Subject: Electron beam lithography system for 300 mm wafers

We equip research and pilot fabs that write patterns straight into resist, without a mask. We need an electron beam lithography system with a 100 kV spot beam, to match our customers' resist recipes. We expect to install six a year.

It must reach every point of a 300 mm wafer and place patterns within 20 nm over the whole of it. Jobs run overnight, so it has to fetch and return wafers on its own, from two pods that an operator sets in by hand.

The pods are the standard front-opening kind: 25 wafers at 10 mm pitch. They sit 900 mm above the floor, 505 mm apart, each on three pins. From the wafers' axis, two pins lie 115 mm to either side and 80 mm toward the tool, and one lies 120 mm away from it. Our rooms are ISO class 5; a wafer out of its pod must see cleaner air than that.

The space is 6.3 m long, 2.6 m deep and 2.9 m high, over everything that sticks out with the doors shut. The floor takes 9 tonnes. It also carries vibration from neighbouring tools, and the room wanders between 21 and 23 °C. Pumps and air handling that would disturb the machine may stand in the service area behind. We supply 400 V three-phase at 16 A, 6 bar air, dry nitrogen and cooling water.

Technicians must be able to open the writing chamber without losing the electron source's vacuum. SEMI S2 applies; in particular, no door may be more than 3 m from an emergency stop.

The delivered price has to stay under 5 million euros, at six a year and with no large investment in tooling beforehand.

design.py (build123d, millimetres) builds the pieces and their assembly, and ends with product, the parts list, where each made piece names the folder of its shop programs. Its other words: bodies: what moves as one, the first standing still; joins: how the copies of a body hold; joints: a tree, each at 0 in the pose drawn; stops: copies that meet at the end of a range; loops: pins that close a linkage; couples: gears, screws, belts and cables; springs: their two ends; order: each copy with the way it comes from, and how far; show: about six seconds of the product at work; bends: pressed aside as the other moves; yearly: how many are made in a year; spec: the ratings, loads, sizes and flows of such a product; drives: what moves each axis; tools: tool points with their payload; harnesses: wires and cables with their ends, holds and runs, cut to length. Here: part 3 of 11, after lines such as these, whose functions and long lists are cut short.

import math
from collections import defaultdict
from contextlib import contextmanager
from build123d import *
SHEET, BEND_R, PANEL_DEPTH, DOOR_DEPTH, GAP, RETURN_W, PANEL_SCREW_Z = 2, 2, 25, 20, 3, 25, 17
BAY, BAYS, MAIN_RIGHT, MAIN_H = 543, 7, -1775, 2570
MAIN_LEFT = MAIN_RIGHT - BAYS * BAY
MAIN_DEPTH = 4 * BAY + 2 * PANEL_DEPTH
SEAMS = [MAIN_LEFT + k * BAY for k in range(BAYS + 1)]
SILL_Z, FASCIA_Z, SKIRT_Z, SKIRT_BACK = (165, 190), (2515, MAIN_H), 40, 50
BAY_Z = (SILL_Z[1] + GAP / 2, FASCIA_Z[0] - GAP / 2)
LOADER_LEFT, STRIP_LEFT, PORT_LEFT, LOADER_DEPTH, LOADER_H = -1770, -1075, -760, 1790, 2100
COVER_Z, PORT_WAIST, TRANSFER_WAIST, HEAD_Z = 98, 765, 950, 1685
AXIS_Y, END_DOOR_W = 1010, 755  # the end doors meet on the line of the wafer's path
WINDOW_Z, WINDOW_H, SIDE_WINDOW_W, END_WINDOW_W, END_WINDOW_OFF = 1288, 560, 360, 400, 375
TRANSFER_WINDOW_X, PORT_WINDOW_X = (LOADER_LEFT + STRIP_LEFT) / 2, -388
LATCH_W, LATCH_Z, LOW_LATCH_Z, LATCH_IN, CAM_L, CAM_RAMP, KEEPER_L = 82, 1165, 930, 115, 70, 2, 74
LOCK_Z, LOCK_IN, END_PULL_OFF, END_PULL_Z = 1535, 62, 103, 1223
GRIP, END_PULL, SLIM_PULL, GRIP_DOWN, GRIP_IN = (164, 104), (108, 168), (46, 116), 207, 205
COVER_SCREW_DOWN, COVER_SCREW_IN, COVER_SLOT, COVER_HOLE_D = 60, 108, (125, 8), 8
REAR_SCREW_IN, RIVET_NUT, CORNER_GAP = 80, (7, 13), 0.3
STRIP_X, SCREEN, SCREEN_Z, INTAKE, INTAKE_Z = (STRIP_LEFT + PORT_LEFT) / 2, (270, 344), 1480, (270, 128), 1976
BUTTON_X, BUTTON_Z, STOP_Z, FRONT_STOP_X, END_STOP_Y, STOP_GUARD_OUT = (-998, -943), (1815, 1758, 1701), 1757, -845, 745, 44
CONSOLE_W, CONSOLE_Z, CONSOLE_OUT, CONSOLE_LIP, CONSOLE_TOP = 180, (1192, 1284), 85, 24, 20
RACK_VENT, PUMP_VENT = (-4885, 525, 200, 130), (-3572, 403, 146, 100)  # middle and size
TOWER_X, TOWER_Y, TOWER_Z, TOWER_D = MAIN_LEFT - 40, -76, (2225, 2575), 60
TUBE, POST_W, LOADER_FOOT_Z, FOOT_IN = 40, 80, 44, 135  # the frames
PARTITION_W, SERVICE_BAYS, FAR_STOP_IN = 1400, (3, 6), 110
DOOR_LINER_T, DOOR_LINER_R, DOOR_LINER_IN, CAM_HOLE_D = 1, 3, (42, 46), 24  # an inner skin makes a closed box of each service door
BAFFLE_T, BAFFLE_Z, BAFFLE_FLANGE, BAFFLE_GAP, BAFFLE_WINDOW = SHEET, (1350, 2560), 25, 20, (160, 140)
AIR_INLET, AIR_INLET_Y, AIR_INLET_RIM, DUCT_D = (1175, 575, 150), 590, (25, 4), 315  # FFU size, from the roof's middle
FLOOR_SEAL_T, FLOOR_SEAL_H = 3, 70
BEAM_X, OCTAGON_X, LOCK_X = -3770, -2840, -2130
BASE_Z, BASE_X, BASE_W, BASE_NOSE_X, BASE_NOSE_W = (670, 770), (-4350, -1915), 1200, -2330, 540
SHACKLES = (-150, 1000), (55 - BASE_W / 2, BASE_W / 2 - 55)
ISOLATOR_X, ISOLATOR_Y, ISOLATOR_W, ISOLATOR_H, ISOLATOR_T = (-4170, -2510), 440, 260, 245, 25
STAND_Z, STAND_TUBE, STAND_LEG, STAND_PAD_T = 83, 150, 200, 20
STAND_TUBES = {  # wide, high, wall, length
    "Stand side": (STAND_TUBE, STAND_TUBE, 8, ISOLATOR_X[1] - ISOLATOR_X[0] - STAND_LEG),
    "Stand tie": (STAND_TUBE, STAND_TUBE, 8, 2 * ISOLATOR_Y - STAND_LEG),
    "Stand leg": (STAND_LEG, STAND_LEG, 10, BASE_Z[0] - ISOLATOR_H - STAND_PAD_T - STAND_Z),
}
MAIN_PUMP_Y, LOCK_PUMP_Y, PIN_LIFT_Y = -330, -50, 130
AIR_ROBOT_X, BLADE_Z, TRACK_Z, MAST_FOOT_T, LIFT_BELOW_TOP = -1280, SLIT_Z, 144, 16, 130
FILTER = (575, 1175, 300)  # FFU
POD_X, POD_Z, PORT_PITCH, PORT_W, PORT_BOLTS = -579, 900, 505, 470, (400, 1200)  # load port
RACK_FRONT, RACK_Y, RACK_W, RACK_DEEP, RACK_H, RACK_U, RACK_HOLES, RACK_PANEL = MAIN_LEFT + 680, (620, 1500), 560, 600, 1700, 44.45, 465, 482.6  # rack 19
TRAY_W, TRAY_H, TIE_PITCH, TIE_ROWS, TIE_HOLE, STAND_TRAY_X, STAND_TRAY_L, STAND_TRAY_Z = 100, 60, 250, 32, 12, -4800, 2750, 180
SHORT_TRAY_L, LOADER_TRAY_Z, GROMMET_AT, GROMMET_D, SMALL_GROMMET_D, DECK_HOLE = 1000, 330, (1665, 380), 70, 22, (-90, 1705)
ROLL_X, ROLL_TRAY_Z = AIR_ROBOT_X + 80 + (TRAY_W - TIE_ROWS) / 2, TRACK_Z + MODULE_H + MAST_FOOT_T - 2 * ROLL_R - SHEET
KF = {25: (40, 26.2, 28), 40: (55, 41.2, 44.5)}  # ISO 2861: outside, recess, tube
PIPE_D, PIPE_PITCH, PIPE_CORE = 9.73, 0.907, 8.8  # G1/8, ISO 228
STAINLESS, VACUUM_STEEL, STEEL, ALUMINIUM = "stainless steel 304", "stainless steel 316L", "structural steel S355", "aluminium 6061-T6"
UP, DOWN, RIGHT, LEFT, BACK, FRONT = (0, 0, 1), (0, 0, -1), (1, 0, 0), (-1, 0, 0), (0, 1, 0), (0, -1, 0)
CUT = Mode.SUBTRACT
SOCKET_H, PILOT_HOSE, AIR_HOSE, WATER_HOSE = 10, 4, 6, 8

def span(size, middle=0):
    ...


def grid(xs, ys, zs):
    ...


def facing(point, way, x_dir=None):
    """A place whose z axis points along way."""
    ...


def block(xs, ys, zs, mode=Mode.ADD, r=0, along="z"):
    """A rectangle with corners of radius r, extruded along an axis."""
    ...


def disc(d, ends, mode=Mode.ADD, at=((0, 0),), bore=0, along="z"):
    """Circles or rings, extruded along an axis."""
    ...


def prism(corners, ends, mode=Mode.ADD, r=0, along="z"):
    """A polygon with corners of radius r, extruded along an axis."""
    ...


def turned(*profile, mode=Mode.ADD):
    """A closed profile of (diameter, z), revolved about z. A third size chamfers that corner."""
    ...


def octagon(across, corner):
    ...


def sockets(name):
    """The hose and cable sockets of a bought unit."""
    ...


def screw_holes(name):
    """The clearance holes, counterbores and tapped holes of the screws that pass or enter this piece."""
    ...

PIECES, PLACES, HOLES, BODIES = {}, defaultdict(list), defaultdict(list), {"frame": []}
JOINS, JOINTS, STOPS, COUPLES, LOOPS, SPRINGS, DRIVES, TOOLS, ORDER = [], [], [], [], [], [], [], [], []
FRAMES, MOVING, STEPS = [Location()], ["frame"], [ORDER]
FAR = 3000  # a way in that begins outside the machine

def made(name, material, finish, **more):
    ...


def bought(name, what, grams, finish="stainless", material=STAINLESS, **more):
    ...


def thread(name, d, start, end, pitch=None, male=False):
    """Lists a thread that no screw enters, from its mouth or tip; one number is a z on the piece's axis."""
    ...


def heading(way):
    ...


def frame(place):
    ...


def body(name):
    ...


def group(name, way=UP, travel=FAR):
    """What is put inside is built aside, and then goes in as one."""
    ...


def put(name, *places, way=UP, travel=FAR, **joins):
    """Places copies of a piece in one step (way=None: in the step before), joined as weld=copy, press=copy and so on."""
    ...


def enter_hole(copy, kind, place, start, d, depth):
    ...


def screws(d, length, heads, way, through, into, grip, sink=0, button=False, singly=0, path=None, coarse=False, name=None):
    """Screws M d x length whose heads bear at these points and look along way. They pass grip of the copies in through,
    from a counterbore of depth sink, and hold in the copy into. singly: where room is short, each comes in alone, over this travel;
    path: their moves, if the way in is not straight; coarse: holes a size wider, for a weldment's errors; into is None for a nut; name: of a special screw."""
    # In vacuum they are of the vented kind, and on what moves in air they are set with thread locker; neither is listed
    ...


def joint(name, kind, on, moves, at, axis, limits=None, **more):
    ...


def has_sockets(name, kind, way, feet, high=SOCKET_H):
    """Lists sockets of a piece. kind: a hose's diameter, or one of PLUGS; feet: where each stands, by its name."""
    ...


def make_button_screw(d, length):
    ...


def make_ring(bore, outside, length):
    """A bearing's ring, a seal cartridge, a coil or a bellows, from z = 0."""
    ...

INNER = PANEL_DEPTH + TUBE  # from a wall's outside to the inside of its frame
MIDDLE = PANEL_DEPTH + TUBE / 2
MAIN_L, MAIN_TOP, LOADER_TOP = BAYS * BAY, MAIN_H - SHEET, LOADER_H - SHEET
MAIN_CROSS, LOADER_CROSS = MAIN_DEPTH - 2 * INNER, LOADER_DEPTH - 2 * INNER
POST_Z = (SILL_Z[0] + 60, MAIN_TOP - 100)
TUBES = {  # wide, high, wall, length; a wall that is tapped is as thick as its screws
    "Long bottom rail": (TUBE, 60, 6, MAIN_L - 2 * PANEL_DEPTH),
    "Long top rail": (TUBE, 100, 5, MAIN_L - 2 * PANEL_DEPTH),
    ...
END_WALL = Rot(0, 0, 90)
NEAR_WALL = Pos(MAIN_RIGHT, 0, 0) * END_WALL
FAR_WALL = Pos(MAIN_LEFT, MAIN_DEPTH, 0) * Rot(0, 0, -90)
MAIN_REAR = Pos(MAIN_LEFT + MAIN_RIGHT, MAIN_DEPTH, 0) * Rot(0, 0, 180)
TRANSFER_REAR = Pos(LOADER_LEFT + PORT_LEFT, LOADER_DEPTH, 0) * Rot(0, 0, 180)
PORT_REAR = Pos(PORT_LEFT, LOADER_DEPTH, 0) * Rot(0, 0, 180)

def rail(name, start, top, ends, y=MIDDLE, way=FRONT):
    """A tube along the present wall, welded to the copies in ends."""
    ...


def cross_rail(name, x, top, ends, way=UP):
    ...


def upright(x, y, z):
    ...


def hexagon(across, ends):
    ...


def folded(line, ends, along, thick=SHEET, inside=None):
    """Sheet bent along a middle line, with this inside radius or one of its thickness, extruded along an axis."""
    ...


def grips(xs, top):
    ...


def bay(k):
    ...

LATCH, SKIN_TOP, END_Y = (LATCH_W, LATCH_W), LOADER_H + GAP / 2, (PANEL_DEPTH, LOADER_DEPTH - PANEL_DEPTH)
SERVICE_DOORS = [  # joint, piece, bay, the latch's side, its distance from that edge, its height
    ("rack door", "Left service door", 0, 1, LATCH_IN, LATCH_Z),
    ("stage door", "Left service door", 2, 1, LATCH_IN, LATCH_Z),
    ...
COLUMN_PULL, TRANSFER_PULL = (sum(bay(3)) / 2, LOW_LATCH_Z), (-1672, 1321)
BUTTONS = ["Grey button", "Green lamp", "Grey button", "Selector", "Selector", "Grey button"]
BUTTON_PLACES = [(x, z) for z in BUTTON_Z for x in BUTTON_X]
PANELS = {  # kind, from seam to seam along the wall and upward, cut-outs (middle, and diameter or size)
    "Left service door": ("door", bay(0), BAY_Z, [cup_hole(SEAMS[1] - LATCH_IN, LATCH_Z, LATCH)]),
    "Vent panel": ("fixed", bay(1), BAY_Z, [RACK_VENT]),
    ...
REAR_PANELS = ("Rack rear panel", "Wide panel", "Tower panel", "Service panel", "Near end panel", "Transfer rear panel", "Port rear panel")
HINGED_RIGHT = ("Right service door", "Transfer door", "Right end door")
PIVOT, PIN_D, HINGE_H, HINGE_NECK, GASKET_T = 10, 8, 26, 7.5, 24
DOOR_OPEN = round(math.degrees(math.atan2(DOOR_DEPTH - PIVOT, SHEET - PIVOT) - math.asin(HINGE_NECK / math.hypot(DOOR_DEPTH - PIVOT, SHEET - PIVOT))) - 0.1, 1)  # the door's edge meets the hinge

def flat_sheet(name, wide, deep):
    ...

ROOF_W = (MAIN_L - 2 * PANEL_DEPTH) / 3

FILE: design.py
@bought("Floor seal", "self-adhesive EPDM sealing strip 70 x 3, 11.6 m", 2900, "black rubber", "rubber EPDM")
def make_floor_seal():
    """Behind the skirts, it shuts the gap between them and the floor all round."""
    with BuildPart() as part:
        for inset, mode in ((SKIRT_BACK + SHEET, Mode.ADD), (SKIRT_BACK + SHEET + FLOOR_SEAL_T, CUT)):
            block((inset, MAIN_L - inset), (inset, MAIN_DEPTH - inset), (0, FLOOR_SEAL_H), mode)
    return part.part


def slot_field(middle, size, pitch, share=0.5):
    """Slots along x through a sheet on z = 0, this share of their pitch wide."""
    with BuildSketch() as sketch:
        with Locations(middle), GridLocations(size[0] / 3, pitch, 3, int(size[1] // pitch)):
            SlotOverall(size[0] / 3 - 5, pitch * share)
    extrude(sketch.sketch, SHEET, UP, mode=CUT)


FAN_Y = (-450, 450)  # over the racks


@made("Fan roof", STAINLESS, "stainless")
def make_fan_roof():
    with BuildPart() as part:
        add(flat_sheet("Fan roof", ROOF_W - 2, 4 * BAY - 2))
        for y in FAN_Y:
            slot_field((0, y), (159, 192), 12, 0.75)
    return part.part


@bought("Exhaust fan", "fan 200 x 200 x 60, 24 V 14 W, 400 m3/h", 900, "black plastic", "plastic")
def make_exhaust_fan():
    with BuildPart() as part:
        block(span(200), span(200), (-60, 0), r=8)
        disc(190, (-60, 0), CUT, bore=80)
        block(span(196), span(8), (-60, -54))
        with Locations(*[Rot(0, 0, 72 * k) * Pos(63, 0, -28) * Rot(35, 0, 0) for k in range(5)]):
            Box(56, 44, 2)
        screw_holes("Exhaust fan")
    return part.part


has_sockets("Exhaust fan", "lead", LEFT, {"in": (-100, -60, -20)}, 0)


@made("Transfer roof", STAINLESS, "stainless")
def make_transfer_roof():
    with BuildPart() as part:
        add(flat_sheet("Transfer roof", PORT_LEFT - LOADER_LEFT - 2, LOADER_DEPTH - 2 * PANEL_DEPTH - 2))
        slot_field((0, 0), (480, 480), 20)  # the filter unit's intake
    return part.part


@made("Port roof", STAINLESS, "stainless")
def make_port_roof():
    return flat_sheet("Port roof", -PORT_LEFT - PANEL_DEPTH - 2, LOADER_DEPTH - 2 * PANEL_DEPTH - 2)


def grille(size):
    with BuildPart() as part:
        block(span(size[0] + 24), span(size[1] + 24), (0, SHEET), r=3)
        slot_field((0, 0), size, 8)
    return part.part


@made("Rack grille", STAINLESS, "stainless")
def make_rack_grille():
    return grille(RACK_VENT[2:])


@made("Pump grille", STAINLESS, "stainless")
def make_pump_grille():
    return grille(PUMP_VENT[2:])


@made("Intake grille", STAINLESS, "stainless")
def make_intake_grille():
    return grille(INTAKE)


SKIRTS = {"Short skirt": (MAIN_LEFT + SKIRT_BACK, SEAMS[2] - 1), "Long skirt": (SEAMS[2] + 1, MAIN_RIGHT), "End skirt": (SKIRT_BACK + 4, MAIN_DEPTH - SKIRT_BACK - 4)}


def skirt(name):
    start, end = SKIRTS[name]
    with BuildPart() as part:
        folded([(PANEL_DEPTH + 2, -SHEET / 2), (SKIRT_BACK + SHEET / 2, -SHEET / 2), (SKIRT_BACK + SHEET / 2, SKIRT_Z - SILL_Z[0])], (0, end - start), "x")
    return part.part


@made("Short skirt", STAINLESS, "stainless")
def make_short_skirt():
    return skirt("Short skirt")


@made("Long skirt", STAINLESS, "stainless")
def make_long_skirt():
    return skirt("Long skirt")


@made("End skirt", STAINLESS, "stainless")
def make_end_skirt():
    return skirt("End skirt")


def kick_plate(length):
    with BuildPart() as part:
        block((0, length), (PANEL_DEPTH - SHEET, PANEL_DEPTH), (2, COVER_Z))
    return part.part


@made("Transfer kick plate", STAINLESS, "stainless")
def make_transfer_kick_plate():
    return kick_plate(PORT_LEFT - LOADER_LEFT)


@made("Port kick plate", STAINLESS, "stainless")
def make_port_kick_plate():
    return kick_plate(SHEET - PORT_LEFT - PANEL_DEPTH)


@made("End kick plate", STAINLESS, "stainless")
def make_end_kick_plate():
    return kick_plate(LOADER_DEPTH - 2 * PANEL_DEPTH)


def window_pane(wide):
    with BuildPart() as part:
        block(span(wide + 36), (0, 5), span(WINDOW_H + 36), r=5, along="y")
    return part.part


@made("Side window", "PC ESD", "#38363c plastic")
def make_side_window():
    return window_pane(SIDE_WINDOW_W)


@made("End window", "PC ESD", "#38363c plastic")
def make_end_window():
    return window_pane(END_WINDOW_W)


@bought("Pivot hinge", "concealed weld-on pivot hinge, stainless, with a withdrawable pin of 8, for either hand", 260)
def make_pivot_hinge():
    with BuildPart() as part:
        prism([(-5.5, -6), (66, -6), (66, PANEL_DEPTH - PIVOT), (36, PANEL_DEPTH - PIVOT), (27, HINGE_NECK), (-5.5, HINGE_NECK)], span(HINGE_H), r=6.5)
        chamfer(part.edges().filter_by(Plane.XY), 1)  # clears the inside of the door's bends
        disc(PIN_D, span(HINGE_H + 6))
    return part.part


@bought("Door switch", "inductive safety switch M12, 4 mm, two outputs, 24 V, plug M12", 35, threads=[{"male": True, "d": 12, "pitch": 1, "from": [0, 0, -55], "to": [0, 0, 3]}])
def make_door_switch():
    face = SHEET + 1 - INNER  # it sees stainless sheet to 2.2, and the gasket bows a door by 0.3
    with BuildPart() as part:
        turned((0, face), (10.5, face), (10.5, -55), (12, -55), (12, 3), (10, 3), (10, 15), (0, 15))
        hexagon(17, (0, 3))  # lock nut
    return part.part


has_sockets("Door switch", "M12 8", UP, {"in": (0, 0, 15)}, 0)


@bought("Door buffer", "rubber buffer 16 x 23, self-adhesive", 5.5, "black rubber", "rubber")
def make_door_buffer():
    with BuildPart() as part:
        disc(16, (SHEET, PANEL_DEPTH), along="y")
    return part.part


@bought("Door gasket", "self-adhesive soft EPDM foam strip 10 x 32, 3 kPa at 25%, 5.6 m", 210, "black rubber", "EPDM foam")
def make_door_gasket():
    """As the shut door squeezes it. It steps round the lower hinge; x counts from the hinge's seam."""
    top = BAY_Z[1] - BAY_Z[0] - 32
    with BuildPart() as part:
        for inset, mode in ((0, Mode.ADD), (10, CUT)):
            near, far, step_x = 28 + inset, BAY - 5 - inset, 85 + inset
            prism([(32 + inset, near), (32 + inset, step_x), (15 + inset, step_x), (15 + inset, far), (top - inset, far), (top - inset, near)], span(GASKET_T), mode, along="y")
    return part.part


@bought("Rivet nut", "flush rivet nut M5 x 13, knurled, stainless", 2)
def make_rivet_nut():
    # The bulge behind the sheet is left off
    return make_ring(5, *RIVET_NUT)


thread("Rivet nut", 5, 0, RIVET_NUT[1])


@bought("Cover screw", "shoulder screw 6 x 25, M5 x 10, button head, stainless", 8)
def make_cover_screw():
    """Its shoulder goes home on the rail, so that its head does not dish the cover."""
    with BuildPart() as part:
        add(make_button_screw(5, PANEL_DEPTH + 10))
        disc(6, (-PANEL_DEPTH, 0))
    return part.part


thread("Cover screw", 5, -PANEL_DEPTH - 10, -PANEL_DEPTH, male=True)
DOOR_LINER_Z = BAY_Z[0] + DOOR_LINER_IN[1]


@made("Door liner", STAINLESS, "stainless")
def make_door_liner():
    """One for all six doors: x runs upward, and y to the left from the door's middle."""
    side, mid, legs, floor = (BAY - DOOR_LINER_T) / 2 - DOOR_LINER_IN[0], DOOR_LINER_T / 2, DOOR_DEPTH - SHEET, (0, DOOR_LINER_T)
    cams = sorted({(z - DOOR_LINER_Z, hand * (distance - BAY / 2)) for *_, hand, distance, z in SERVICE_DOORS})
    with BuildPart() as part:
        folded([(-side, legs), (-side, mid), (side, mid), (side, legs)], (0, BAY_Z[1] - DOOR_LINER_IN[1] - DOOR_LINER_Z), "x", DOOR_LINER_T, DOOR_LINER_R)
        disc(CAM_HOLE_D, floor, CUT, cams)
        block(span(PUMP_VENT[3], PUMP_VENT[1] - DOOR_LINER_Z), span(PUMP_VENT[2], sum(bay(3)) / 2 - PUMP_VENT[0]), floor, CUT, 5)
    return part.part


@made("Baffle", STAINLESS, "stainless")
def make_baffle():
    """It hangs from a roof beam, and keeps the racks' warm air under the fans, away from the column. x runs to the rear, and y downward."""
    side, mid = (BAFFLE_Z[1] - BAFFLE_Z[0] - BAFFLE_T) / 2, BAFFLE_T / 2
    under_beam = sum(BAFFLE_Z) / 2 - MAIN_TOP + TUBES["Roof beam"][1]
    with BuildPart() as part:
        folded([(-side, BAFFLE_FLANGE), (-side, mid), (side, mid), (side, BAFFLE_FLANGE)], span(MAIN_CROSS - 2 * BAFFLE_GAP), "x", BAFFLE_T)
        block(span(BAFFLE_WINDOW[0], AXIS_Y - MAIN_DEPTH / 2), (under_beam, under_beam + BAFFLE_WINDOW[1]), (0, BAFFLE_T), CUT, 20)  # for the gun's cables
    return part.part


def cup(size, deep=18):
    """A flanged cup that snaps into a cut-out of the skin, with a barb on each side."""
    wide, tall = size[0] - 16.2, size[1] - 16.2
    block(span(size[0]), (-2, 0), span(size[1]), r=4, along="y")
    block(span(wide), (0, deep), span(tall), r=3, along="y")
    for side in (-1, 1):
        prism([(side * (wide / 2 - 0.5), SHEET), (side * (wide / 2 + 0.7), SHEET), (side * (wide / 2 - 0.5), SHEET + 7)], span(tall / 2))
    block(span(wide - 3), (-2, deep - 1.5), span(tall - 3), CUT, 2, "y")


def flush_pull(size, lip, deep=18):
    with BuildPart() as part:
        cup(size, deep)
        block(span(size[0] - 10), (-2, 0), span(size[1] - 10))
        block(span(size[0] - 2 * lip[0]), (-2, 0), (lip[1] - size[1] / 2, size[1] / 2 - lip[2]), CUT, 5, "y")  # the fingers' opening
    return part.part


@bought("Cover grip", "snap-in recessed grip 164 x 104", 85, "#8c8c8e plastic", "ABS")
def make_cover_grip():
    return flush_pull(GRIP, (22, 18, 44), 40)


@bought("End door pull", "snap-in flush pull 108 x 168", 90, "#a4a4a6 plastic", "ABS")
def make_end_door_pull():
    return flush_pull(END_PULL, (30, 20, 20))


@bought("Slim pull", "snap-in flush pull 46 x 116", 18, "#3c3c3e plastic", "ABS")
def make_slim_pull():
    return flush_pull(SLIM_PULL, (10, 11, 11))


@bought("Square pull", "snap-in flush pull 82 x 82", 24, "#3c3c3e plastic", "ABS")
def make_square_pull():
    return flush_pull(LATCH, (11, 11, 30))


FLUSH_LATCH, CAM_LOCK, STOP_BUTTON = "snap-in flush quarter-turn latch 82 x 82, cam 70", "cam lock 22 x 20, cam 70, keyed alike", "emergency stop button, one-piece body 22 mm, head 40, latching, 24 V, 2 NC"
PANEL_THREAD = [{"male": True, "d": 22, "pitch": 1, "from": [0, 0, 0], "to": [0, 14, 0]}]


@bought("Latch cup", FLUSH_LATCH, 28, "#3c3c3e plastic", "PA6")
def make_latch_cup():
    with BuildPart() as part:
        cup(LATCH)
        disc(26, (4, 18), along="y")
        disc(16.1, (4, 18), CUT, along="y")
    return part.part


@bought("Latch cam", FLUSH_LATCH, 60, "chrome", "zinc")
@bought("Lock cam", CAM_LOCK, 60, "chrome", "zinc")
def make_cam():
    with BuildPart() as part:
        disc(16, (-2, PANEL_DEPTH + 1), along="y")
        block(span(10), (-2, 8), span(2), CUT)  # keyway
        block((-9, CAM_L), (PANEL_DEPTH + 0.05, PANEL_DEPTH + 3), span(18), r=6, along="y")  # it lies behind the keeper
        for side in (-1, 1):
            prism([(PANEL_DEPTH, side * 3), (PANEL_DEPTH + CAM_RAMP, side * 9), (PANEL_DEPTH, side * 9)], (8.5, CAM_L), CUT, along="x")  # ramps draw the door in
    return part.part


@bought("Lock barrel", CAM_LOCK, 40, "chrome", "zinc", threads=PANEL_THREAD)
def make_lock_barrel():
    with BuildPart() as part:
        disc(28, (-4, 0), bore=16.1, along="y")
        disc(22, (0, 18), bore=16.1, along="y")
    return part.part


@bought("Fixing ring", "panel nut M22 x 1", 4, "black plastic", "plastic", threads=[{"male": False, "d": 22, "pitch": 1, "from": [0, SHEET, 0], "to": [0, SHEET + 6, 0]}])
def make_fixing_ring():
    with BuildPart() as part:
        prism(octagon(29, 8.5), (SHEET, SHEET + 6), along="y")
        disc(22, (SHEET, SHEET + 6), CUT, along="y")
    return part.part


def panel_control(head, out):
    disc(22, (0, 14), along="y")
    disc(20, (14, 45), along="y")  # contacts
    disc(29.5, (-8, 0), along="y")
    disc(head, (-out, -8), along="y")


@bought("Grey button", "push button 22 mm, flush, 24 V, 1 NO", 30, "#6a6a66 plastic", "plastic", threads=PANEL_THREAD)
def make_grey_button():
    with BuildPart() as part:
        panel_control(22, 11)
    return part.part


@bought("Green lamp", "pilot lamp 22 mm, green, LED 24 V 0.5 W", 30, "#2fa53a plastic", "plastic", threads=PANEL_THREAD)
def make_green_lamp():
    with BuildPart() as part:
        panel_control(27, 20)
        fillet(part.edges().sort_by(Axis.Y)[0], 8)
    return part.part


@bought("Selector", "selector switch 22 mm, two positions, 24 V", 38, "black plastic", "plastic", threads=PANEL_THREAD)
def make_selector():
    with BuildPart() as part:
        panel_control(26, 16)
        block(span(8), (-30, -16), span(26), r=3, along="y")
    return part.part


@bought("Stop switch", STOP_BUTTON, 42, "black plastic", "plastic", threads=PANEL_THREAD)
def make_stop_switch():
    with BuildPart() as part:
        disc(22, (-2, 14), along="y")
        disc(20, (14, 47), along="y")
        disc(29.5, (-13, -2), along="y")
        disc(14.1, (-13, 10), CUT, along="y")
    return part.part


has_sockets("Stop switch", "ferrule", BACK, {"in": (0, 47, 0)}, 0)
for button_name in BUTTONS:
    has_sockets(button_name, "ferrule", BACK, {"in": (0, 45, 0)}, 0)


@bought("Stop head", STOP_BUTTON, 18, "#c8283c plastic", "plastic")
def make_stop_head():
    with BuildPart() as part:
        disc(40, (-41, -26), along="y")
        fillet(part.edges().sort_by(Axis.Y)[0], 8)
        disc(26, (-26, -18), along="y")
        disc(14, (-18, 5), along="y")
    return part.part


@bought("Stop guard", "guard shroud 90 for a 22 mm stop button", 45, "#d8b818 plastic", "plastic")
def make_stop_guard():
    with BuildPart() as part:
        disc(88, (-STOP_GUARD_OUT, 0), along="y")
        disc(82, (-STOP_GUARD_OUT, -2), CUT, along="y")
        block(span(90), (-60, -24), span(44), CUT, 8, "x")
        disc(22.3, (-2, 0), CUT, along="y")
    return part.part


@made("Screen bar", STAINLESS, "stainless")
def make_screen_bar():
    with BuildPart() as part:
        block(span(230), (SHEET, SHEET + 10), span(16))
        screw_holes("Screen bar")
    return part.part


@bought("Screen", "open-frame touch monitor 17 inch, 24 V 25 W", 2600, "#48484a plastic", "glass and steel")
def make_screen():
    with BuildPart() as part:
        block(span(SCREEN[0] - 1), (0.5, SHEET), span(SCREEN[1] - 1), r=2, along="y")
        block(span(SCREEN[0] + 16), (SHEET, 23), span(SCREEN[1] + 16))
        block(span(230), (SHEET + 10, SHEET + 12), span(SCREEN[1] + 52))
        screw_holes("Screen")
    return part.part


has_sockets("Screen", "lead", BACK, {"in": (60, 23, 60)}, 0)
has_sockets("Screen", "JST PH 4", BACK, {"console": (0, 23, -120)}, 0)


CONSOLE_H = CONSOLE_Z[1] - CONSOLE_Z[0]
CONSOLE_FACE = facing((0, -(CONSOLE_OUT + CONSOLE_TOP) / 2, (CONSOLE_LIP + CONSOLE_H) / 2), Vector(0, CONSOLE_LIP - CONSOLE_H, CONSOLE_OUT - CONSOLE_TOP).normalized())
DISPLAY = (104, 32, 8)


@made("Console", ALUMINIUM, "anodised aluminium")
def make_console():
    with BuildPart() as part:
        prism([(0, 0), (0, CONSOLE_H), (-CONSOLE_TOP, CONSOLE_H), (-CONSOLE_OUT, CONSOLE_LIP), (-CONSOLE_OUT, 0)], span(CONSOLE_W), along="x")
        add(CONSOLE_FACE * Pos(0, 0, -DISPLAY[2]) * display_body(0.2), mode=CUT)
        block(span(120), (-30, 0), (10, 55), CUT, 8, "y")  # room for the display's cable
        block(span(120), (-3, 0), (10, 65), CUT, 8, "y")  # and for its grommet
        disc(12, (-52, -30), CUT, [(48, 0)], along="y")
        block(span(90, 25), (-CONSOLE_OUT, 12 - CONSOLE_OUT), span(6, CONSOLE_LIP - 8), CUT, 2.5, "y")  # card slot
        screw_holes("Console")
    return part.part


@bought("Console display", "touch display module 104 x 32, 5 V 1 W", 40, "#303032 plastic", "glass")
def make_console_display():
    return display_body(0)


has_sockets("Console display", "lead", (0, 0.89, -0.46), {"in": (0, -5, 0)}, 0)


def display_body(play):
    with BuildPart() as part:
        block(span(DISPLAY[0] + play), span(DISPLAY[1] + play), (0, DISPLAY[2]), r=4)
    return part.part


@contextmanager
def hung(name, low_rail, high_rail, left=None):
    """A fixed panel or a cover is fitted out aside, and then screwed to the rails at its lower and upper seams: a cover by shoulder screws,
    a rear panel through holes in its face, and the others from inside, through holes in the rails, into rivet nuts."""
    kind, xs, (low, high), _ = PANELS[name]
    left, wide, rear = xs[0] if left is None else left, xs[1] - xs[0], name in REAR_PANELS
    columns = span(wide - 2 * (REAR_SCREW_IN if rear else COVER_SCREW_IN), left + wide / 2) if wide > 800 or kind == "cover" else [left + wide / 2]
    rows = ((low + PANEL_SCREW_Z, low_rail), (high - (COVER_SCREW_DOWN if kind == "cover" else PANEL_SCREW_Z), high_rail))
    with group(f"{name.lower()} {len(PLACES[name]) + 1}", FRONT, 500):
        sheet = put(name, (left, 0, low))
        if kind == "cover":
            put("Cover grip", *[(x, 0, z) for x, z in grips(xs, high)], way=FRONT, snap=sheet)
        elif not rear:
            nuts = [facing((x, PANEL_DEPTH, z), FRONT) for x in columns for z, _ in rows]
            for nut in nuts:
                enter_hole(sheet, "clear", nut, -SHEET, RIVET_NUT[0], SHEET)
            put("Rivet nut", *nuts, way=BACK, travel=20, crimp=sheet)
        yield sheet
    for z, rail_copy in rows:
        wall = TUBES[rail_copy.rpartition("-")[0]][2]
        if kind == "cover":
            screws(5, 35, grid(columns, [0], [z]), FRONT, sheet, rail_copy, PANEL_DEPTH, coarse=True, name="Cover screw")
        elif rear:
            screws(5, 10, grid(columns, [PANEL_DEPTH - SHEET], [z]), FRONT, sheet, rail_copy, SHEET, PANEL_DEPTH - SHEET, button=True, coarse=True)
        else:
            screws(5, 16, grid(columns, [PANEL_DEPTH + wall], [z]), BACK, rail_copy, None, wall, TUBE - wall, coarse=True)


def hang(name, low_rail, high_rail, left=None):
    with hung(name, low_rail, high_rail, left):
        pass


@contextmanager
def door(name, piece, low_rail, high_rail, kind, latch, sense, left=None):
    """A door is fitted out aside with its two hinges, which are welded on once its gaps are even. The cam of its
    "Latch" or "Lock" goes in last, and turns about sense * y before the door opens."""
    _, xs, (low, high), _ = PANELS[piece]
    left, side = xs[0] if left is None else left, -1 if piece in HINGED_RIGHT else 1
    hinge_edge, free_edge = (left, left + xs[1] - xs[0])[::side]
    pivot, inset = hinge_edge + side * (GAP / 2 + PIVOT), GAP / 2 + SHEET + HINGE_H / 2
    rows, switch_x = ((low + inset + 0.5, low_rail), (high - inset, high_rail)), free_edge - side * 170
    if kind == "Lock":  # the loader's filtered air flows out through its doors' gaps
        buffer = put("Door buffer", (free_edge - side * 115, 0, rows[0][0]), way=FRONT, glue=low_rail)
    switch = facing((switch_x, INNER, rows[1][0]), BACK)
    enter_hole(high_rail, "tap", switch, 0, 12, TUBE)
    put("Door switch", switch, way=[(0, INNER, 0), (0, 0, -300)])
    with group(name, FRONT, 500), body(name):
        sheet = put(piece, (left, 0, low))
        with body("frame"):
            places = [Pos(pivot, PIVOT, z) * Rot(0, 90 - 90 * side, 0) for z, _ in rows]
            hinges = [put("Pivot hinge", place, way=[(0, 0, lift), (0, 100, 0)], weld=rail_copy) for place, lift, (_, rail_copy) in zip(places, (10, -10), rows)]
        if piece == "Column door":
            fit_grille("Pump grille", *PUMP_VENT[:2], sheet)
        if kind == "Latch":
            put("Door liner", facing((left + BAY / 2, DOOR_DEPTH, DOOR_LINER_Z), FRONT), way=BACK, weld=sheet)  # laser stitches
            case = put("Latch cup", latch, way=FRONT, snap=sheet)
        else:
            case = put("Lock barrel", latch, way=FRONT)
            put("Fixing ring", latch, way=BACK)
        yield sheet
    if kind == "Latch":  # once the welds are cold; the door is swung open for it, not drawn aside
        buffer = put("Door gasket", Pos(hinge_edge, PANEL_DEPTH - GASKET_T / 2, low) * Rot(0, 0, 90 - 90 * side), way=[(0, -40, 0), (0, 0, FAR)], glue=[low_rail, high_rail])
        STEPS[-1][-1]["aside"] = {copy: heading((0, -100, 0)) for copy in BODIES[name]}
    with body(f"{name} latch"):
        cam = put(f"{kind} cam", latch, way=BACK, travel=80)
    joint(name, "hinge", "frame", name, (pivot, PIVOT, rows[1][0]), (0, 0, -side), (0, DOOR_OPEN), after={f"{name} latch": 90}, holds_by="hand")
    with frame(latch):
        joint(f"{name} latch", "hinge", name, f"{name} latch", (0, 15, 0), (0, sense, 0), (0, 90), holds_by=[case, cam])
    STOPS.extend([{"joint": name, "at": 0, "between": [sheet, buffer]}, {"joint": name, "at": DOOR_OPEN, "between": [sheet, hinges[1]]}])


def fit_window(kind, x, sheet):
    put(f"{kind} window", (x, SHEET, WINDOW_Z), way=BACK, glue=sheet)  # structural glazing tape


def fit_grille(name, x, z, sheet):
    put(name, facing((x, SHEET, z), BACK, RIGHT), way=BACK, weld=sheet)  # spot welds


def fit_stop_button(name, x):
    with frame(Pos(x, 0, STOP_Z)):
        put("Stop guard", way=FRONT)
        switch = put("Stop switch", way=FRONT)
        with body(name):
            head = put("Stop head", way=None)
        put("Fixing ring", way=BACK)
        joint(name, "slide", "frame", name, (0, -5, 0), BACK, (0, 5), holds_by=[switch, head])


# ---------------------------------------------------------------- The three enclosures

POST_X = {"Front": [*SEAMS[1:4], SEAMS[4] + 25, *SEAMS[5:-1]], "Rear": SEAMS[1:-1:3]}  # one stands aside for a latch
RACK_BEAM_X = (MAIN_LEFT + 170, MAIN_LEFT + 580)


def fit_main_frame():
    """One weldment. Gives the rails of each wall, and the beams under the racks."""
    rails = {}
    for wall, place in (("Front", Location()), ("Rear", MAIN_REAR)):
        with frame(place), group(f"main {wall.lower()} frame", FRONT):
            bottom = rail("Long bottom rail", MAIN_LEFT + PANEL_DEPTH, POST_Z[0], [])
            xs = [MAIN_LEFT + PANEL_DEPTH + POST_W / 2, *POST_X[wall], MAIN_RIGHT - PANEL_DEPTH - POST_W / 2]
            posts = put("Main post", *[upright(x, MIDDLE, POST_Z[0]) for x in xs], weld=bottom)
            rails[wall] = bottom, rail("Long top rail", MAIN_LEFT + PANEL_DEPTH, MAIN_TOP, posts, way=UP)
            rail("Long sill", MAIN_LEFT, SILL_Z[1], bottom, PANEL_DEPTH / 2)
            rail("Long fascia", MAIN_LEFT, MAIN_H, rails[wall][1], PANEL_DEPTH / 2)
            feet = [(MAIN_LEFT + MAIN_RIGHT) / 2 + x for x in (-1620, 400, 1620)]
            put("Foot arm", *grid(feet, [INNER], [SILL_Z[0] + 10]), way=BACK, weld=bottom)
            put("Main foot", *grid(feet, [INNER + FOOT_IN], [0]), way=DOWN)
            for _, _, k, side, distance, z in SERVICE_DOORS if wall == "Front" else []:
                seam = k + (side > 0)
                tail = max(distance - CAM_L + 10 - KEEPER_L, 0)
                put("Keeper", Pos(SEAMS[seam] - side * tail, PANEL_DEPTH, z) * Rot(0, 90 + 90 * side, 0), way=FRONT, weld=posts[seam])
    bottoms, tops = (list(pair) for pair in zip(rails["Front"], rails["Rear"]))
    floor = [cross_rail("Rack beam", x, POST_Z[0], bottoms, DOWN) for x in RACK_BEAM_X]
    put("Short tray", (MAIN_LEFT + INNER + 5, RACK_Y[0] - (RACK_W + TRAY_W) / 2 - 20, POST_Z[0]), weld=floor)
    for wall, place in (("Far", FAR_WALL), ("Near", NEAR_WALL)):
        with frame(place):
            rails[wall] = rail("Short bottom rail", INNER, POST_Z[0], bottoms), rail("Short top rail", INNER, MAIN_TOP, tops)
            rail("End sill", PANEL_DEPTH, SILL_Z[1], rails[wall][0], PANEL_DEPTH / 2)
            rail("End fascia", PANEL_DEPTH, MAIN_H, rails[wall][1], PANEL_DEPTH / 2)
    beams = [cross_rail("Roof beam", MAIN_LEFT + PANEL_DEPTH + k * ROOF_W, MAIN_TOP, tops) for k in (1, 2)]
    beside = MAIN_LEFT + PANEL_DEPTH + ROOF_W - TUBES["Roof beam"][0] / 2
    put("Baffle", facing((beside, MAIN_DEPTH / 2, sum(BAFFLE_Z) / 2), LEFT, BACK), way=LEFT, travel=100, weld=beams[0])
    return rails, floor


def fit_skirt(name, bottom_rail, start=None):
    put(name, (start or SKIRTS[name][0], 0, SILL_Z[0]), way=FRONT, travel=200, weld=bottom_rail)  # plug welds

def fit_main_skin(rails):
    with frame(NEAR_WALL):
        hang("Partition", *rails["Near"])
        with hung("Near end panel", *rails["Near"]) as sheet:
            put("Grommet", facing((GROMMET_AT[0], 0, GROMMET_AT[1]), BACK), way=BACK, travel=30, snap=sheet)
        fit_skirt("End skirt", rails["Near"][0])
    with frame(FAR_WALL):
        hang("Wide panel", *rails["Far"], PANEL_DEPTH)
        with hung("Tower panel", *rails["Far"], PANEL_DEPTH + 2 * BAY) as sheet:
            fit_stop_button("far stop", PANEL_DEPTH + 2 * BAY + FAR_STOP_IN)  # no door is more than 3 m from a stop button, SEMI S2
            with frame(FAR_WALL.inverse()):
                bracket = put("Tower bracket", (TOWER_X, TOWER_Y, TOWER_Z[0]), way=LEFT)
                screws(5, 10, grid([MAIN_LEFT + SHEET], [50], (TOWER_Z[0] - 85, TOWER_Z[0] - 25)), RIGHT, sheet, bracket, SHEET, button=True)
                put("Signal tower", (TOWER_X, TOWER_Y, TOWER_Z[0]))
        fit_skirt("End skirt", rails["Far"][0])
    with frame(MAIN_REAR):
        for k, name in ((0, "Service panel"), (1, "Wide panel"), (3, "Service panel"), (4, "Rack rear panel")):
            hang(name, *rails["Rear"], SEAMS[k])
        fit_skirt("Long skirt", rails["Rear"][0], MAIN_LEFT)
        fit_skirt("Short skirt", rails["Rear"][0], SEAMS[5] + 1)
    with hung("Vent panel", *rails["Front"]) as sheet:
        fit_grille("Rack grille", *RACK_VENT[:2], sheet)
    for name, piece, k, side, distance, z in SERVICE_DOORS:
        latch = Pos(SEAMS[k + (side > 0)] - side * distance, 0, z) * Rot(0, 90 - 90 * side, 0)
        with door(name, piece, *rails["Front"], "Latch", latch, side, SEAMS[k]) as sheet:
            if piece == "Column door":
                put("Square pull", (COLUMN_PULL[0], 0, COLUMN_PULL[1]), way=FRONT, snap=sheet)
    for name in ("Short skirt", "Long skirt"):
        fit_skirt(name, rails["Front"][0])
    put("Floor seal", (MAIN_LEFT, 0, 0), way="threaded", glue=[f"{name}-{k}" for name in SKIRTS for k in (1, 2)])  # from the roll, in under the skirts
    for k in range(3):
        with frame(Pos(MAIN_LEFT + PANEL_DEPTH + (k + 0.5) * ROOF_W, MAIN_DEPTH / 2, MAIN_TOP)):
            if k == 2:
                roof = put("Main roof")
            elif k == 1:
                roof = put("Inlet roof")
                put("Air inlet", (0, AIR_INLET_Y, SHEET), rests=roof)
            else:
                with group("fan roof"):
                    roof = put("Fan roof")
                    for y in FAN_Y:
                        screws(5, 35, [(d, y + d, SHEET) for d in span(170)], UP, roof, put("Exhaust fan", (0, y, 0), way=DOWN), SHEET, button=True)
            for y, wall in zip(span(MAIN_DEPTH - 2 * MIDDLE), ("Front", "Rear")):
                screws(5, 10, grid(span(ROOF_W - 200), [y], [SHEET]), UP, roof, rails[wall][1], SHEET, button=True)


@bought("Tower bracket", "wall bracket for a 60 mm light tower", 620, "#a8a8aa paint", "aluminium", threads=[{"male": False, "d": 22, "pitch": 1.5, "from": [0, 0, 0], "to": [0, 0, -20]}])
def make_tower_bracket():
    with BuildPart() as part:
        prism([(-48, 0), (-48, -34), (10, -108), (150, -108), (150, 0)], span(TOWER_D), r=10, along="x")
        block((0, MAIN_LEFT - TOWER_X), (105, 150), (-108, 0), r=10, along="x")  # its foot on the wall
        block(span(TOWER_D - 10), (25, 100), (-108, -25), CUT, 4)
        disc(22, (-22, 0), CUT)
        block(span(24), (-11, 135), (-65, -20), CUT)  # the cable's way
        disc(12, (0, MAIN_LEFT - TOWER_X), CUT, [(50 - TOWER_Y, -55)], along="x")
        screw_holes("Tower bracket")
    return part.part


@bought("Signal tower", "light tower 60 mm, 4 clear segments, LED 24 V 6 W", 620, "#e8e8e8 plastic", "plastic", threads=[{"male": True, "d": 22, "pitch": 1.5, "from": [0, 0, 0], "to": [0, 0, -18]}])
def make_signal_tower():
    high = TOWER_Z[1] - TOWER_Z[0]
    with BuildPart() as part:
        turned((0, -18), (22, -18), (22, 0), (TOWER_D, 0), (TOWER_D, high - 4), (TOWER_D - 8, high), (0, high))
        for k in range(5):
            disc(TOWER_D, span(2, high - 15 - 50 * k), CUT, bore=TOWER_D - 3)
    return part.part


has_sockets("Signal tower", "lead", DOWN, {"in": (0, 0, -18)}, 0)


def fit_loader_feet(xs, bottom):
    put("Foot arm", *grid(xs, [INNER], [LOADER_FOOT_Z + 10]), way=BACK, weld=bottom)
    put("Loader foot", *grid(xs, [INNER + FOOT_IN], [0]), way=DOWN)


def lock_keeper(x, head_rail):
    put("Keeper", Pos(x, PANEL_DEPTH, LOCK_Z + CAM_L - 7) * Rot(0, -90, 0), way=FRONT, weld=head_rail)


def fit_transfer_frame():
    """Gives its rails by name, and its two posts at the port module."""
    rails, posts, start = {}, {}, LOADER_LEFT + TUBE
    for wall, place in (("front", Location()), ("rear", TRANSFER_REAR)):
        with frame(place), group(f"transfer {wall} frame", FRONT):
            xs = (LOADER_LEFT + TUBE / 2, PORT_LEFT - TUBE / 2)[:: 1 if wall == "front" else -1]
            posts[wall] = [put("Loader post", upright(xs[0], MIDDLE, LOADER_FOOT_Z)), put("Transfer joint post", facing((xs[1], MIDDLE, LOADER_FOOT_Z), RIGHT if wall == "front" else LEFT))]
            bottom = rail("Transfer bottom rail", start, LOADER_FOOT_Z + 100, posts[wall])
            rails[wall] = bottom, rail("Transfer waist rail" if wall == "front" else "Transfer tie", start, TRANSFER_WAIST + 30, posts[wall]), rail("Transfer top rail", start, LOADER_TOP, posts[wall])
            put("Transfer kick plate", (LOADER_LEFT, 0, 0), way=FRONT, weld=bottom)
            if wall == "front":
                strip_post = put("Strip post", upright(STRIP_LEFT, MIDDLE, TRANSFER_WAIST + 30), way=FRONT, weld=list(rails[wall][1:]))
                rails["head"] = rail("Transfer head rail", start, HEAD_Z + 30, [posts[wall][0], strip_post])
                lock_keeper(LOADER_LEFT + LOCK_IN, rails["head"])
            fit_loader_feet((LOADER_LEFT + 190, PORT_LEFT - 190), bottom)
    far, near = (list(pair) for pair in zip(posts["front"], posts["rear"]))
    rails["track"] = cross_rail("Track beam", AIR_ROBOT_X, TRACK_Z, [rails["front"][0], rails["rear"][0]], DOWN)
    cross_rail("Cross rail", LOADER_LEFT + TUBE / 2, LOADER_FOOT_Z + 100, far, LEFT)
    rails["port"] = [cross_rail("Load port rail", PORT_LEFT - TUBE / 2, z + 30, near, RIGHT) for z in span(PORT_BOLTS[1], POD_Z)]
    put("Short tray", (LOADER_LEFT + 5, LOADER_DEPTH - INNER - TRAY_W / 2, LOADER_TRAY_Z), way=LEFT, weld=posts["rear"])
    put("Short tray", facing((ROLL_X + TIE_ROWS / 2, AXIS_Y - 2.5 * TIE_PITCH, ROLL_TRAY_Z), UP, BACK), weld=rails["track"])
    ceiling = [cross_rail("Cross rail", x, HEAD_Z + 30, ends, way) for x, ends, way in ((LOADER_LEFT + TUBE / 2, far, LEFT), (PORT_LEFT - TUBE / 2, near, RIGHT))]
    rails["ceiling"] = [rail("Transfer tie", start, HEAD_Z + 30, ceiling, y, UP) for y in span(FILTER[1], LOADER_DEPTH / 2)]
    cross_rail("Cross rail", LOADER_LEFT + TUBE / 2, LOADER_TOP, far)
    rails["port top"] = cross_rail("Cross rail", PORT_LEFT - TUBE / 2, LOADER_TOP, near)
    return rails, near


def fit_port_frame():
    rails, posts = {}, {}
    for wall, place in (("front", Location()), ("rear", PORT_REAR)):
        with frame(place), group(f"port {wall} frame", FRONT):
            xs, start = ((PORT_LEFT + TUBE / 2, -MIDDLE), PORT_LEFT + TUBE) if wall == "front" else ((-TUBE / 2, PORT_LEFT + MIDDLE), PORT_LEFT + INNER)
            posts[wall] = [put("Port joint post", facing((xs[0], MIDDLE, LOADER_FOOT_Z), RIGHT if wall == "front" else LEFT)), put("Loader post", upright(xs[1], MIDDLE, LOADER_FOOT_Z))]
            bottom = rail("Port bottom rail", start, LOADER_FOOT_Z + 100, posts[wall])
            rails[wall] = bottom, rail("Port waist rail", start, PORT_WAIST + 30, posts[wall]), rail("Port top rail", start, LOADER_TOP, posts[wall])
            put("Port kick plate", (PORT_LEFT + (PANEL_DEPTH - SHEET) * (wall == "rear"), 0, 0), way=FRONT, weld=bottom)
            fit_loader_feet([-190 if wall == "front" else PORT_LEFT + 190], bottom)
    near, corners = (list(pair) for pair in zip(posts["front"], posts["rear"]))
    with frame(END_WALL):
        rails["end"] = [rail(f"End {name} rail", INNER, top, corners) for name, top in (("bottom", LOADER_FOOT_Z + 100), ("waist", PORT_WAIST + 30), ("head", HEAD_Z + 30), ("top", LOADER_TOP))]
        put("End kick plate", (PANEL_DEPTH, 0, 0), way=FRONT, weld=rails["end"][0])
        for y in span(2 * LOCK_IN, AXIS_Y):
            lock_keeper(y, rails["end"][2])
    cross_rail("Cross rail", PORT_LEFT + TUBE / 2, LOADER_TOP, near)
    return rails, near


def fit_loader_skin(transfer, port):
    bottom, waist, top = transfer["front"]
    hang("Transfer head panel", transfer["head"], top)
    with hung("Control strip", waist, top) as sheet:
        fit_grille("Intake grille", STRIP_X, INTAKE_Z, sheet)
        with frame(Pos(STRIP_X, 0, SCREEN_Z)):
            bars = put("Screen bar", *grid([0], [0], span(SCREEN[1] + 36)), way=BACK, weld=sheet)
            screen = put("Screen", way=BACK)
            for z, bar in zip(span(SCREEN[1] + 36), bars):
                screws(5, 10, grid(span(200), [SHEET + 12], [z]), BACK, screen, bar, 2, button=True)
        with frame(Pos(STRIP_X, 0, CONSOLE_Z[0])):
            put("Small grommet", facing((0, 0, CONSOLE_H / 2), BACK), way=BACK, travel=10, snap=sheet)
            console = put("Console", way=FRONT)
            screws(5, 10, grid(span(150), [SHEET], [CONSOLE_H / 2]), BACK, sheet, console, SHEET, button=True)
            with frame(CONSOLE_FACE):
                put("Console display", (0, 0, -DISPLAY[2]), travel=12, glue=console)
        for name, (x, z) in zip(BUTTONS, BUTTON_PLACES):
            put(name, (x, 0, z), way=FRONT)
        put("Fixing ring", *[(x, 0, z) for x, z in BUTTON_PLACES], way=BACK)
        fit_stop_button("front stop", FRONT_STOP_X)
    with door("transfer door", "Transfer door", waist, transfer["head"], "Lock", Pos(LOADER_LEFT + LOCK_IN, 0, LOCK_Z) * Rot(0, -90, 0), 1) as sheet:
        fit_window("Side", TRANSFER_WINDOW_X, sheet)
        put("Slim pull", (TRANSFER_PULL[0], 0, TRANSFER_PULL[1]), way=FRONT, snap=sheet)
    lay_transfer_controls()
    for rails, place, name in ((transfer, TRANSFER_REAR, "Transfer rear panel"), (port, PORT_REAR, "Port rear panel")):
        with frame(place):
            hang(name, *rails["rear"][::2])
    hang("Transfer cover", bottom, waist)
    with hung("Port window panel", *port["front"][1:]) as sheet:
        fit_window("Side", PORT_WINDOW_X, sheet)
    hang("Port side cover", *port["front"][:2])
    with frame(END_WALL):
        bottom, waist, head, top = port["end"]
        with hung("Wide head panel", head, top):
            fit_stop_button("end stop", END_STOP_Y)
        hang("Narrow head panel", head, top)
        hang("End filler", waist, head)
        for piece, side in (("Left end door", -1), ("Right end door", 1)):
            with door(piece.lower(), piece, waist, head, "Lock", Pos(AXIS_Y + side * LOCK_IN, 0, LOCK_Z) * Rot(0, -90, 0), side) as sheet:
                fit_window("End", AXIS_Y + side * END_WINDOW_OFF, sheet)
                put("End door pull", (AXIS_Y + side * END_PULL_OFF, 0, END_PULL_Z), way=FRONT, snap=sheet)
        hang("Wide end cover", bottom, waist)
        hang("Narrow end cover", bottom, waist)
    for name, rails, xs in (("Transfer roof", transfer, (LOADER_LEFT, PORT_LEFT)), ("Port roof", port, (PORT_LEFT, -PANEL_DEPTH))):
        roof = put(name, (sum(xs) / 2, LOADER_DEPTH / 2, LOADER_TOP))
        for y, wall in ((MIDDLE, "front"), (LOADER_DEPTH - MIDDLE, "rear")):
            screws(5, 10, grid((xs[0] + 60, xs[1] - 60), [y], [LOADER_H]), UP, roof, rails[wall][2], SHEET, button=True)


# ---------------------------------------------------------------- Stand, isolators and base plate


def box_tube(wide, high, wall, length):
    """A hollow section along x."""
    block((0, length), span(wide), span(high), r=1.5 * wall, along="x")
    block((0, length), span(wide - 2 * wall), span(high - 2 * wall), CUT, 0.5 * wall, "x")


@made("Stand side", STEEL, "light grey paint")
def make_stand_side():
    with BuildPart() as part:
        box_tube(*STAND_TUBES["Stand side"])
        screw_holes("Stand side")
    return part.part


@made("Stand tie", STEEL, "light grey paint")
def make_stand_tie():
    with BuildPart() as part:
        box_tube(*STAND_TUBES["Stand tie"])
    return part.part


@made("Stand leg", STEEL, "light grey paint")
def make_stand_leg():
    with BuildPart() as part:
        box_tube(*STAND_TUBES["Stand leg"])
    return part.part


@made("Stand pad", STEEL, "light grey paint")
def make_stand_pad():
    with BuildPart() as part:
        block(span(ISOLATOR_W + 20), span(ISOLATOR_W + 20), (0, STAND_PAD_T), r=10)
        disc(24, (0, STAND_PAD_T), CUT)  # M24 x 1.5 for a mount's stud; vents the leg at the top
        screw_holes("Stand pad")
    return part.part


@bought("Stand mount", "bolt-down levelling mount 200, stud M24 x 1.5 with lock nut, 3000 kg", 8000, "zinc steel", "steel", threads=[{"male": True, "d": 24, "pitch": 1.5, "from": [0, 0, STAND_Z - STAND_PAD_T], "to": [0, 0, 130]}])
def make_stand_mount():
    with BuildPart() as part:
        turned((0, 0), (200, 0), (200, 20), (80, 40), (24, 40), (24, 130), (0, 130))
        block(span(400), span(80), (0, 12), r=20)  # sole for two floor anchors M16, each with 3.5 kN of an earthquake's 0.63 g
        disc(17.5, (0, 12), CUT, grid(span(350), [0], [0]))
        hexagon(36, span(12, STAND_Z - STAND_PAD_T - 6))  # lock nut
    return part.part


@bought("Isolator", "active air isolator 260 x 245 with sensors, actuators and controller, 6 bar, 24 V 20 W, 2000 kg", 38000, "black paint", "steel")
def make_isolator():
    # Its top floats on air, and the base plate with it; it is drawn rigid
    with BuildPart() as part:
        block(span(ISOLATOR_W), span(ISOLATOR_W), (0, ISOLATOR_T), r=10)
        turned((0, ISOLATOR_T), (220, ISOLATOR_T), (220, 160), (190, 160), (206, 175), (190, 190), (206, 205), (190, 220), (0, 220))  # air tank and bellows
        block(span(ISOLATOR_W), span(ISOLATOR_W), (ISOLATOR_H - ISOLATOR_T, ISOLATOR_H), r=10)
        block((100, 130), span(70), (60, 150))  # valve and sensor box
        sockets("Isolator")
        screw_holes("Isolator")
    return part.part


has_sockets("Isolator", AIR_HOSE, RIGHT, {"in": (130, 0, 80)})
has_sockets("Isolator", "M12 5", RIGHT, {"supply": (130, -18, 125), "link": (130, 18, 125)})


@made("Base plate", STEEL, "light grey paint")
def make_base_plate():
    half = [(BASE_X[0], BASE_W / 2), (BASE_NOSE_X, BASE_W / 2), (BASE_NOSE_X, BASE_NOSE_W / 2), (BASE_X[1], BASE_NOSE_W / 2)]
    thick = (0, BASE_Z[1] - BASE_Z[0])
    with BuildPart() as part:
        prism([(x - BEAM_X, -y) for x, y in half] + [(x - BEAM_X, y) for x, y in half[::-1]], thick, r=50)
        disc(310, thick, CUT, [(0, MAIN_PUMP_Y)])
        block(span(400, OCTAGON_X - BEAM_X - 55), span(340, 30), thick, CUT, 40)  # for the robot
        block(span(250, LOCK_X - BEAM_X - 10), span(420), thick, CUT, 40)  # for the lock's pump
        disc(40, thick, CUT, grid(*SHACKLES, [0]))
        screw_holes("Base plate")
    return part.part


def tie_holes(length):
    """In a tray's floor: they leave two rows of bridges for the ties of hoses and cables."""
    return grid(range(TIE_PITCH // 2, length, TIE_PITCH), (-TIE_ROWS, 0, TIE_ROWS), [SHEET])


@made("Stand tray", "mild steel S235", "light grey paint")
def make_stand_tray():
    with BuildPart() as part:
        block((0, STAND_TRAY_L), span(TRAY_W), (0, TRAY_H))
        block((0, STAND_TRAY_L), span(TRAY_W - 2 * SHEET), (SHEET, TRAY_H), CUT)
        disc(TIE_HOLE, (0, SHEET), CUT, tie_holes(STAND_TRAY_L))
    return part.part


@made("Short tray", STAINLESS, "stainless")
def make_short_tray():
    side = (TRAY_W - SHEET) / 2
    with BuildPart() as part:
        folded([(-side, TRAY_H), (-side, SHEET / 2), (side, SHEET / 2), (side, TRAY_H)], (0, SHORT_TRAY_L), "x")
        disc(TIE_HOLE, (0, SHEET), CUT, tie_holes(SHORT_TRAY_L))
        screw_holes("Short tray")
    return part.part


def fit_base():
    pad_z, tube_z = BASE_Z[0] - ISOLATOR_H, STAND_Z + 10 + STAND_TUBE / 2
    corners = grid(ISOLATOR_X, span(2 * ISOLATOR_Y), [0])
    with group("stand"):
        legs = put("Stand leg", *[facing((x, y, STAND_Z), RIGHT) for x, y, _ in corners])
        for k in range(2):
            put("Stand side", (ISOLATOR_X[0] + STAND_LEG / 2, span(2 * ISOLATOR_Y)[k], tube_z), weld=[legs[k], legs[k + 2]])
            put("Stand tie", facing((ISOLATOR_X[k], STAND_LEG / 2 - ISOLATOR_Y, tube_z), UP, BACK), weld=legs[2 * k : 2 * k + 2])
            put("Stand tray", (STAND_TRAY_X, span(2 * ISOLATOR_Y + STAND_LEG + TRAY_W)[k], STAND_TRAY_Z), weld=[legs[k], legs[k + 2]])
        put("Short tray", facing((ISOLATOR_X[0] - (STAND_LEG + TRAY_W) / 2, -SHORT_TRAY_L / 2, STAND_TRAY_Z + TRAY_H), UP, BACK), weld=legs[:2])
        pads = []
        for (x, y, _), leg in zip(corners, legs):
            put("Stand pad", (x, y, STAND_Z - STAND_PAD_T), way=DOWN, weld=leg)
            pads.append(put("Stand pad", (x, y, pad_z - STAND_PAD_T), weld=leg))
        put("Stand mount", *corners, way=DOWN)
    isolators = put("Isolator", *[(x, y, pad_z) for x, y, _ in corners])
    holes = [[(x + d, y + slope * d) for d in span(220)] for (x, y, _), slope in zip(corners, (-1, 1, 1, -1))]
    for pair, pad, isolator in zip(holes, pads, isolators):
        screws(12, 45, [(*p, pad_z + ISOLATOR_T) for p in pair], UP, isolator, pad, ISOLATOR_T, singly=50)
    plate = put("Base plate", (BEAM_X, 0, BASE_Z[0]))
    for pair, isolator in zip(holes, isolators):
        screws(12, 45, [(*p, BASE_Z[0] - ISOLATOR_T) for p in pair], DOWN, isolator, plate, ISOLATOR_T, singly=50)
    return plate


# ---------------------------------------------------------------- Vacuum fittings, valves and pumps


def kf_flange(size, place, length):
    """A KF flange whose face lies at place and looks along its z, with length of tube behind it."""
    outside, recess, tube_d = KF[size]
    with BuildPart() as flange:
        turned((tube_d - 4, -2.5), (recess, -2.5), (recess, 0), (outside, 0), (outside, -3), (tube_d, -3 - (outside - tube_d) / 2 * math.tan(math.radians(15))), (tube_d, -length), (tube_d - 4, -length))
    add(place * flange.part)


def pipe_port(place):
    """A tapped G1/8 port in the face that place's z axis leaves."""
    add(place * Solid.make_cylinder(PIPE_D / 2, 9, Plane.XY.offset(-9)), mode=CUT)


def pipe_thread(name, place):
    thread(name, PIPE_D, place.position, (place * Pos(0, 0, -9)).position, PIPE_PITCH)


@bought("Hose fitting", "push-in fitting G1/8 with O-ring, 8 mm tube, stainless, 10 bar", 16)
def make_hose_fitting():
    with BuildPart() as part:
        hexagon(14, (0, 5))
        turned((0, -6), (PIPE_D, -6), (PIPE_D, 0), (13.8, 0), (13.8, 18.5), (12, 18.5), (12, 21), (0, 21))
        turned((0, -6), (6, -6), (6, 2.5), (8, 2.5), (8, 21), (0, 21), mode=CUT)
    return part.part


thread("Hose fitting", PIPE_D, -6, 0, PIPE_PITCH, male=True)
has_sockets("Hose fitting", WATER_HOSE, UP, {"in": (0, 0, 0)}, 21)


def fit_fitting(place):
    with frame(place):
        put("Hose fitting", travel=20)


VENT_PORT = Pos(0, 0, 26)


@made("Vent adapter", VACUUM_STEEL, "stainless")
def make_vent_adapter():
    with BuildPart() as part:
        kf_flange(25, facing((0, 0, 0), DOWN), 26)
        turned((1.5, 10), (26, 10), (26, 26), (PIPE_CORE, 26), (PIPE_CORE, 14), (1.5, 14))  # the orifice keeps the nitrogen from stirring up dust
        pipe_port(VENT_PORT)
    return part.part


pipe_thread("Vent adapter", VENT_PORT)
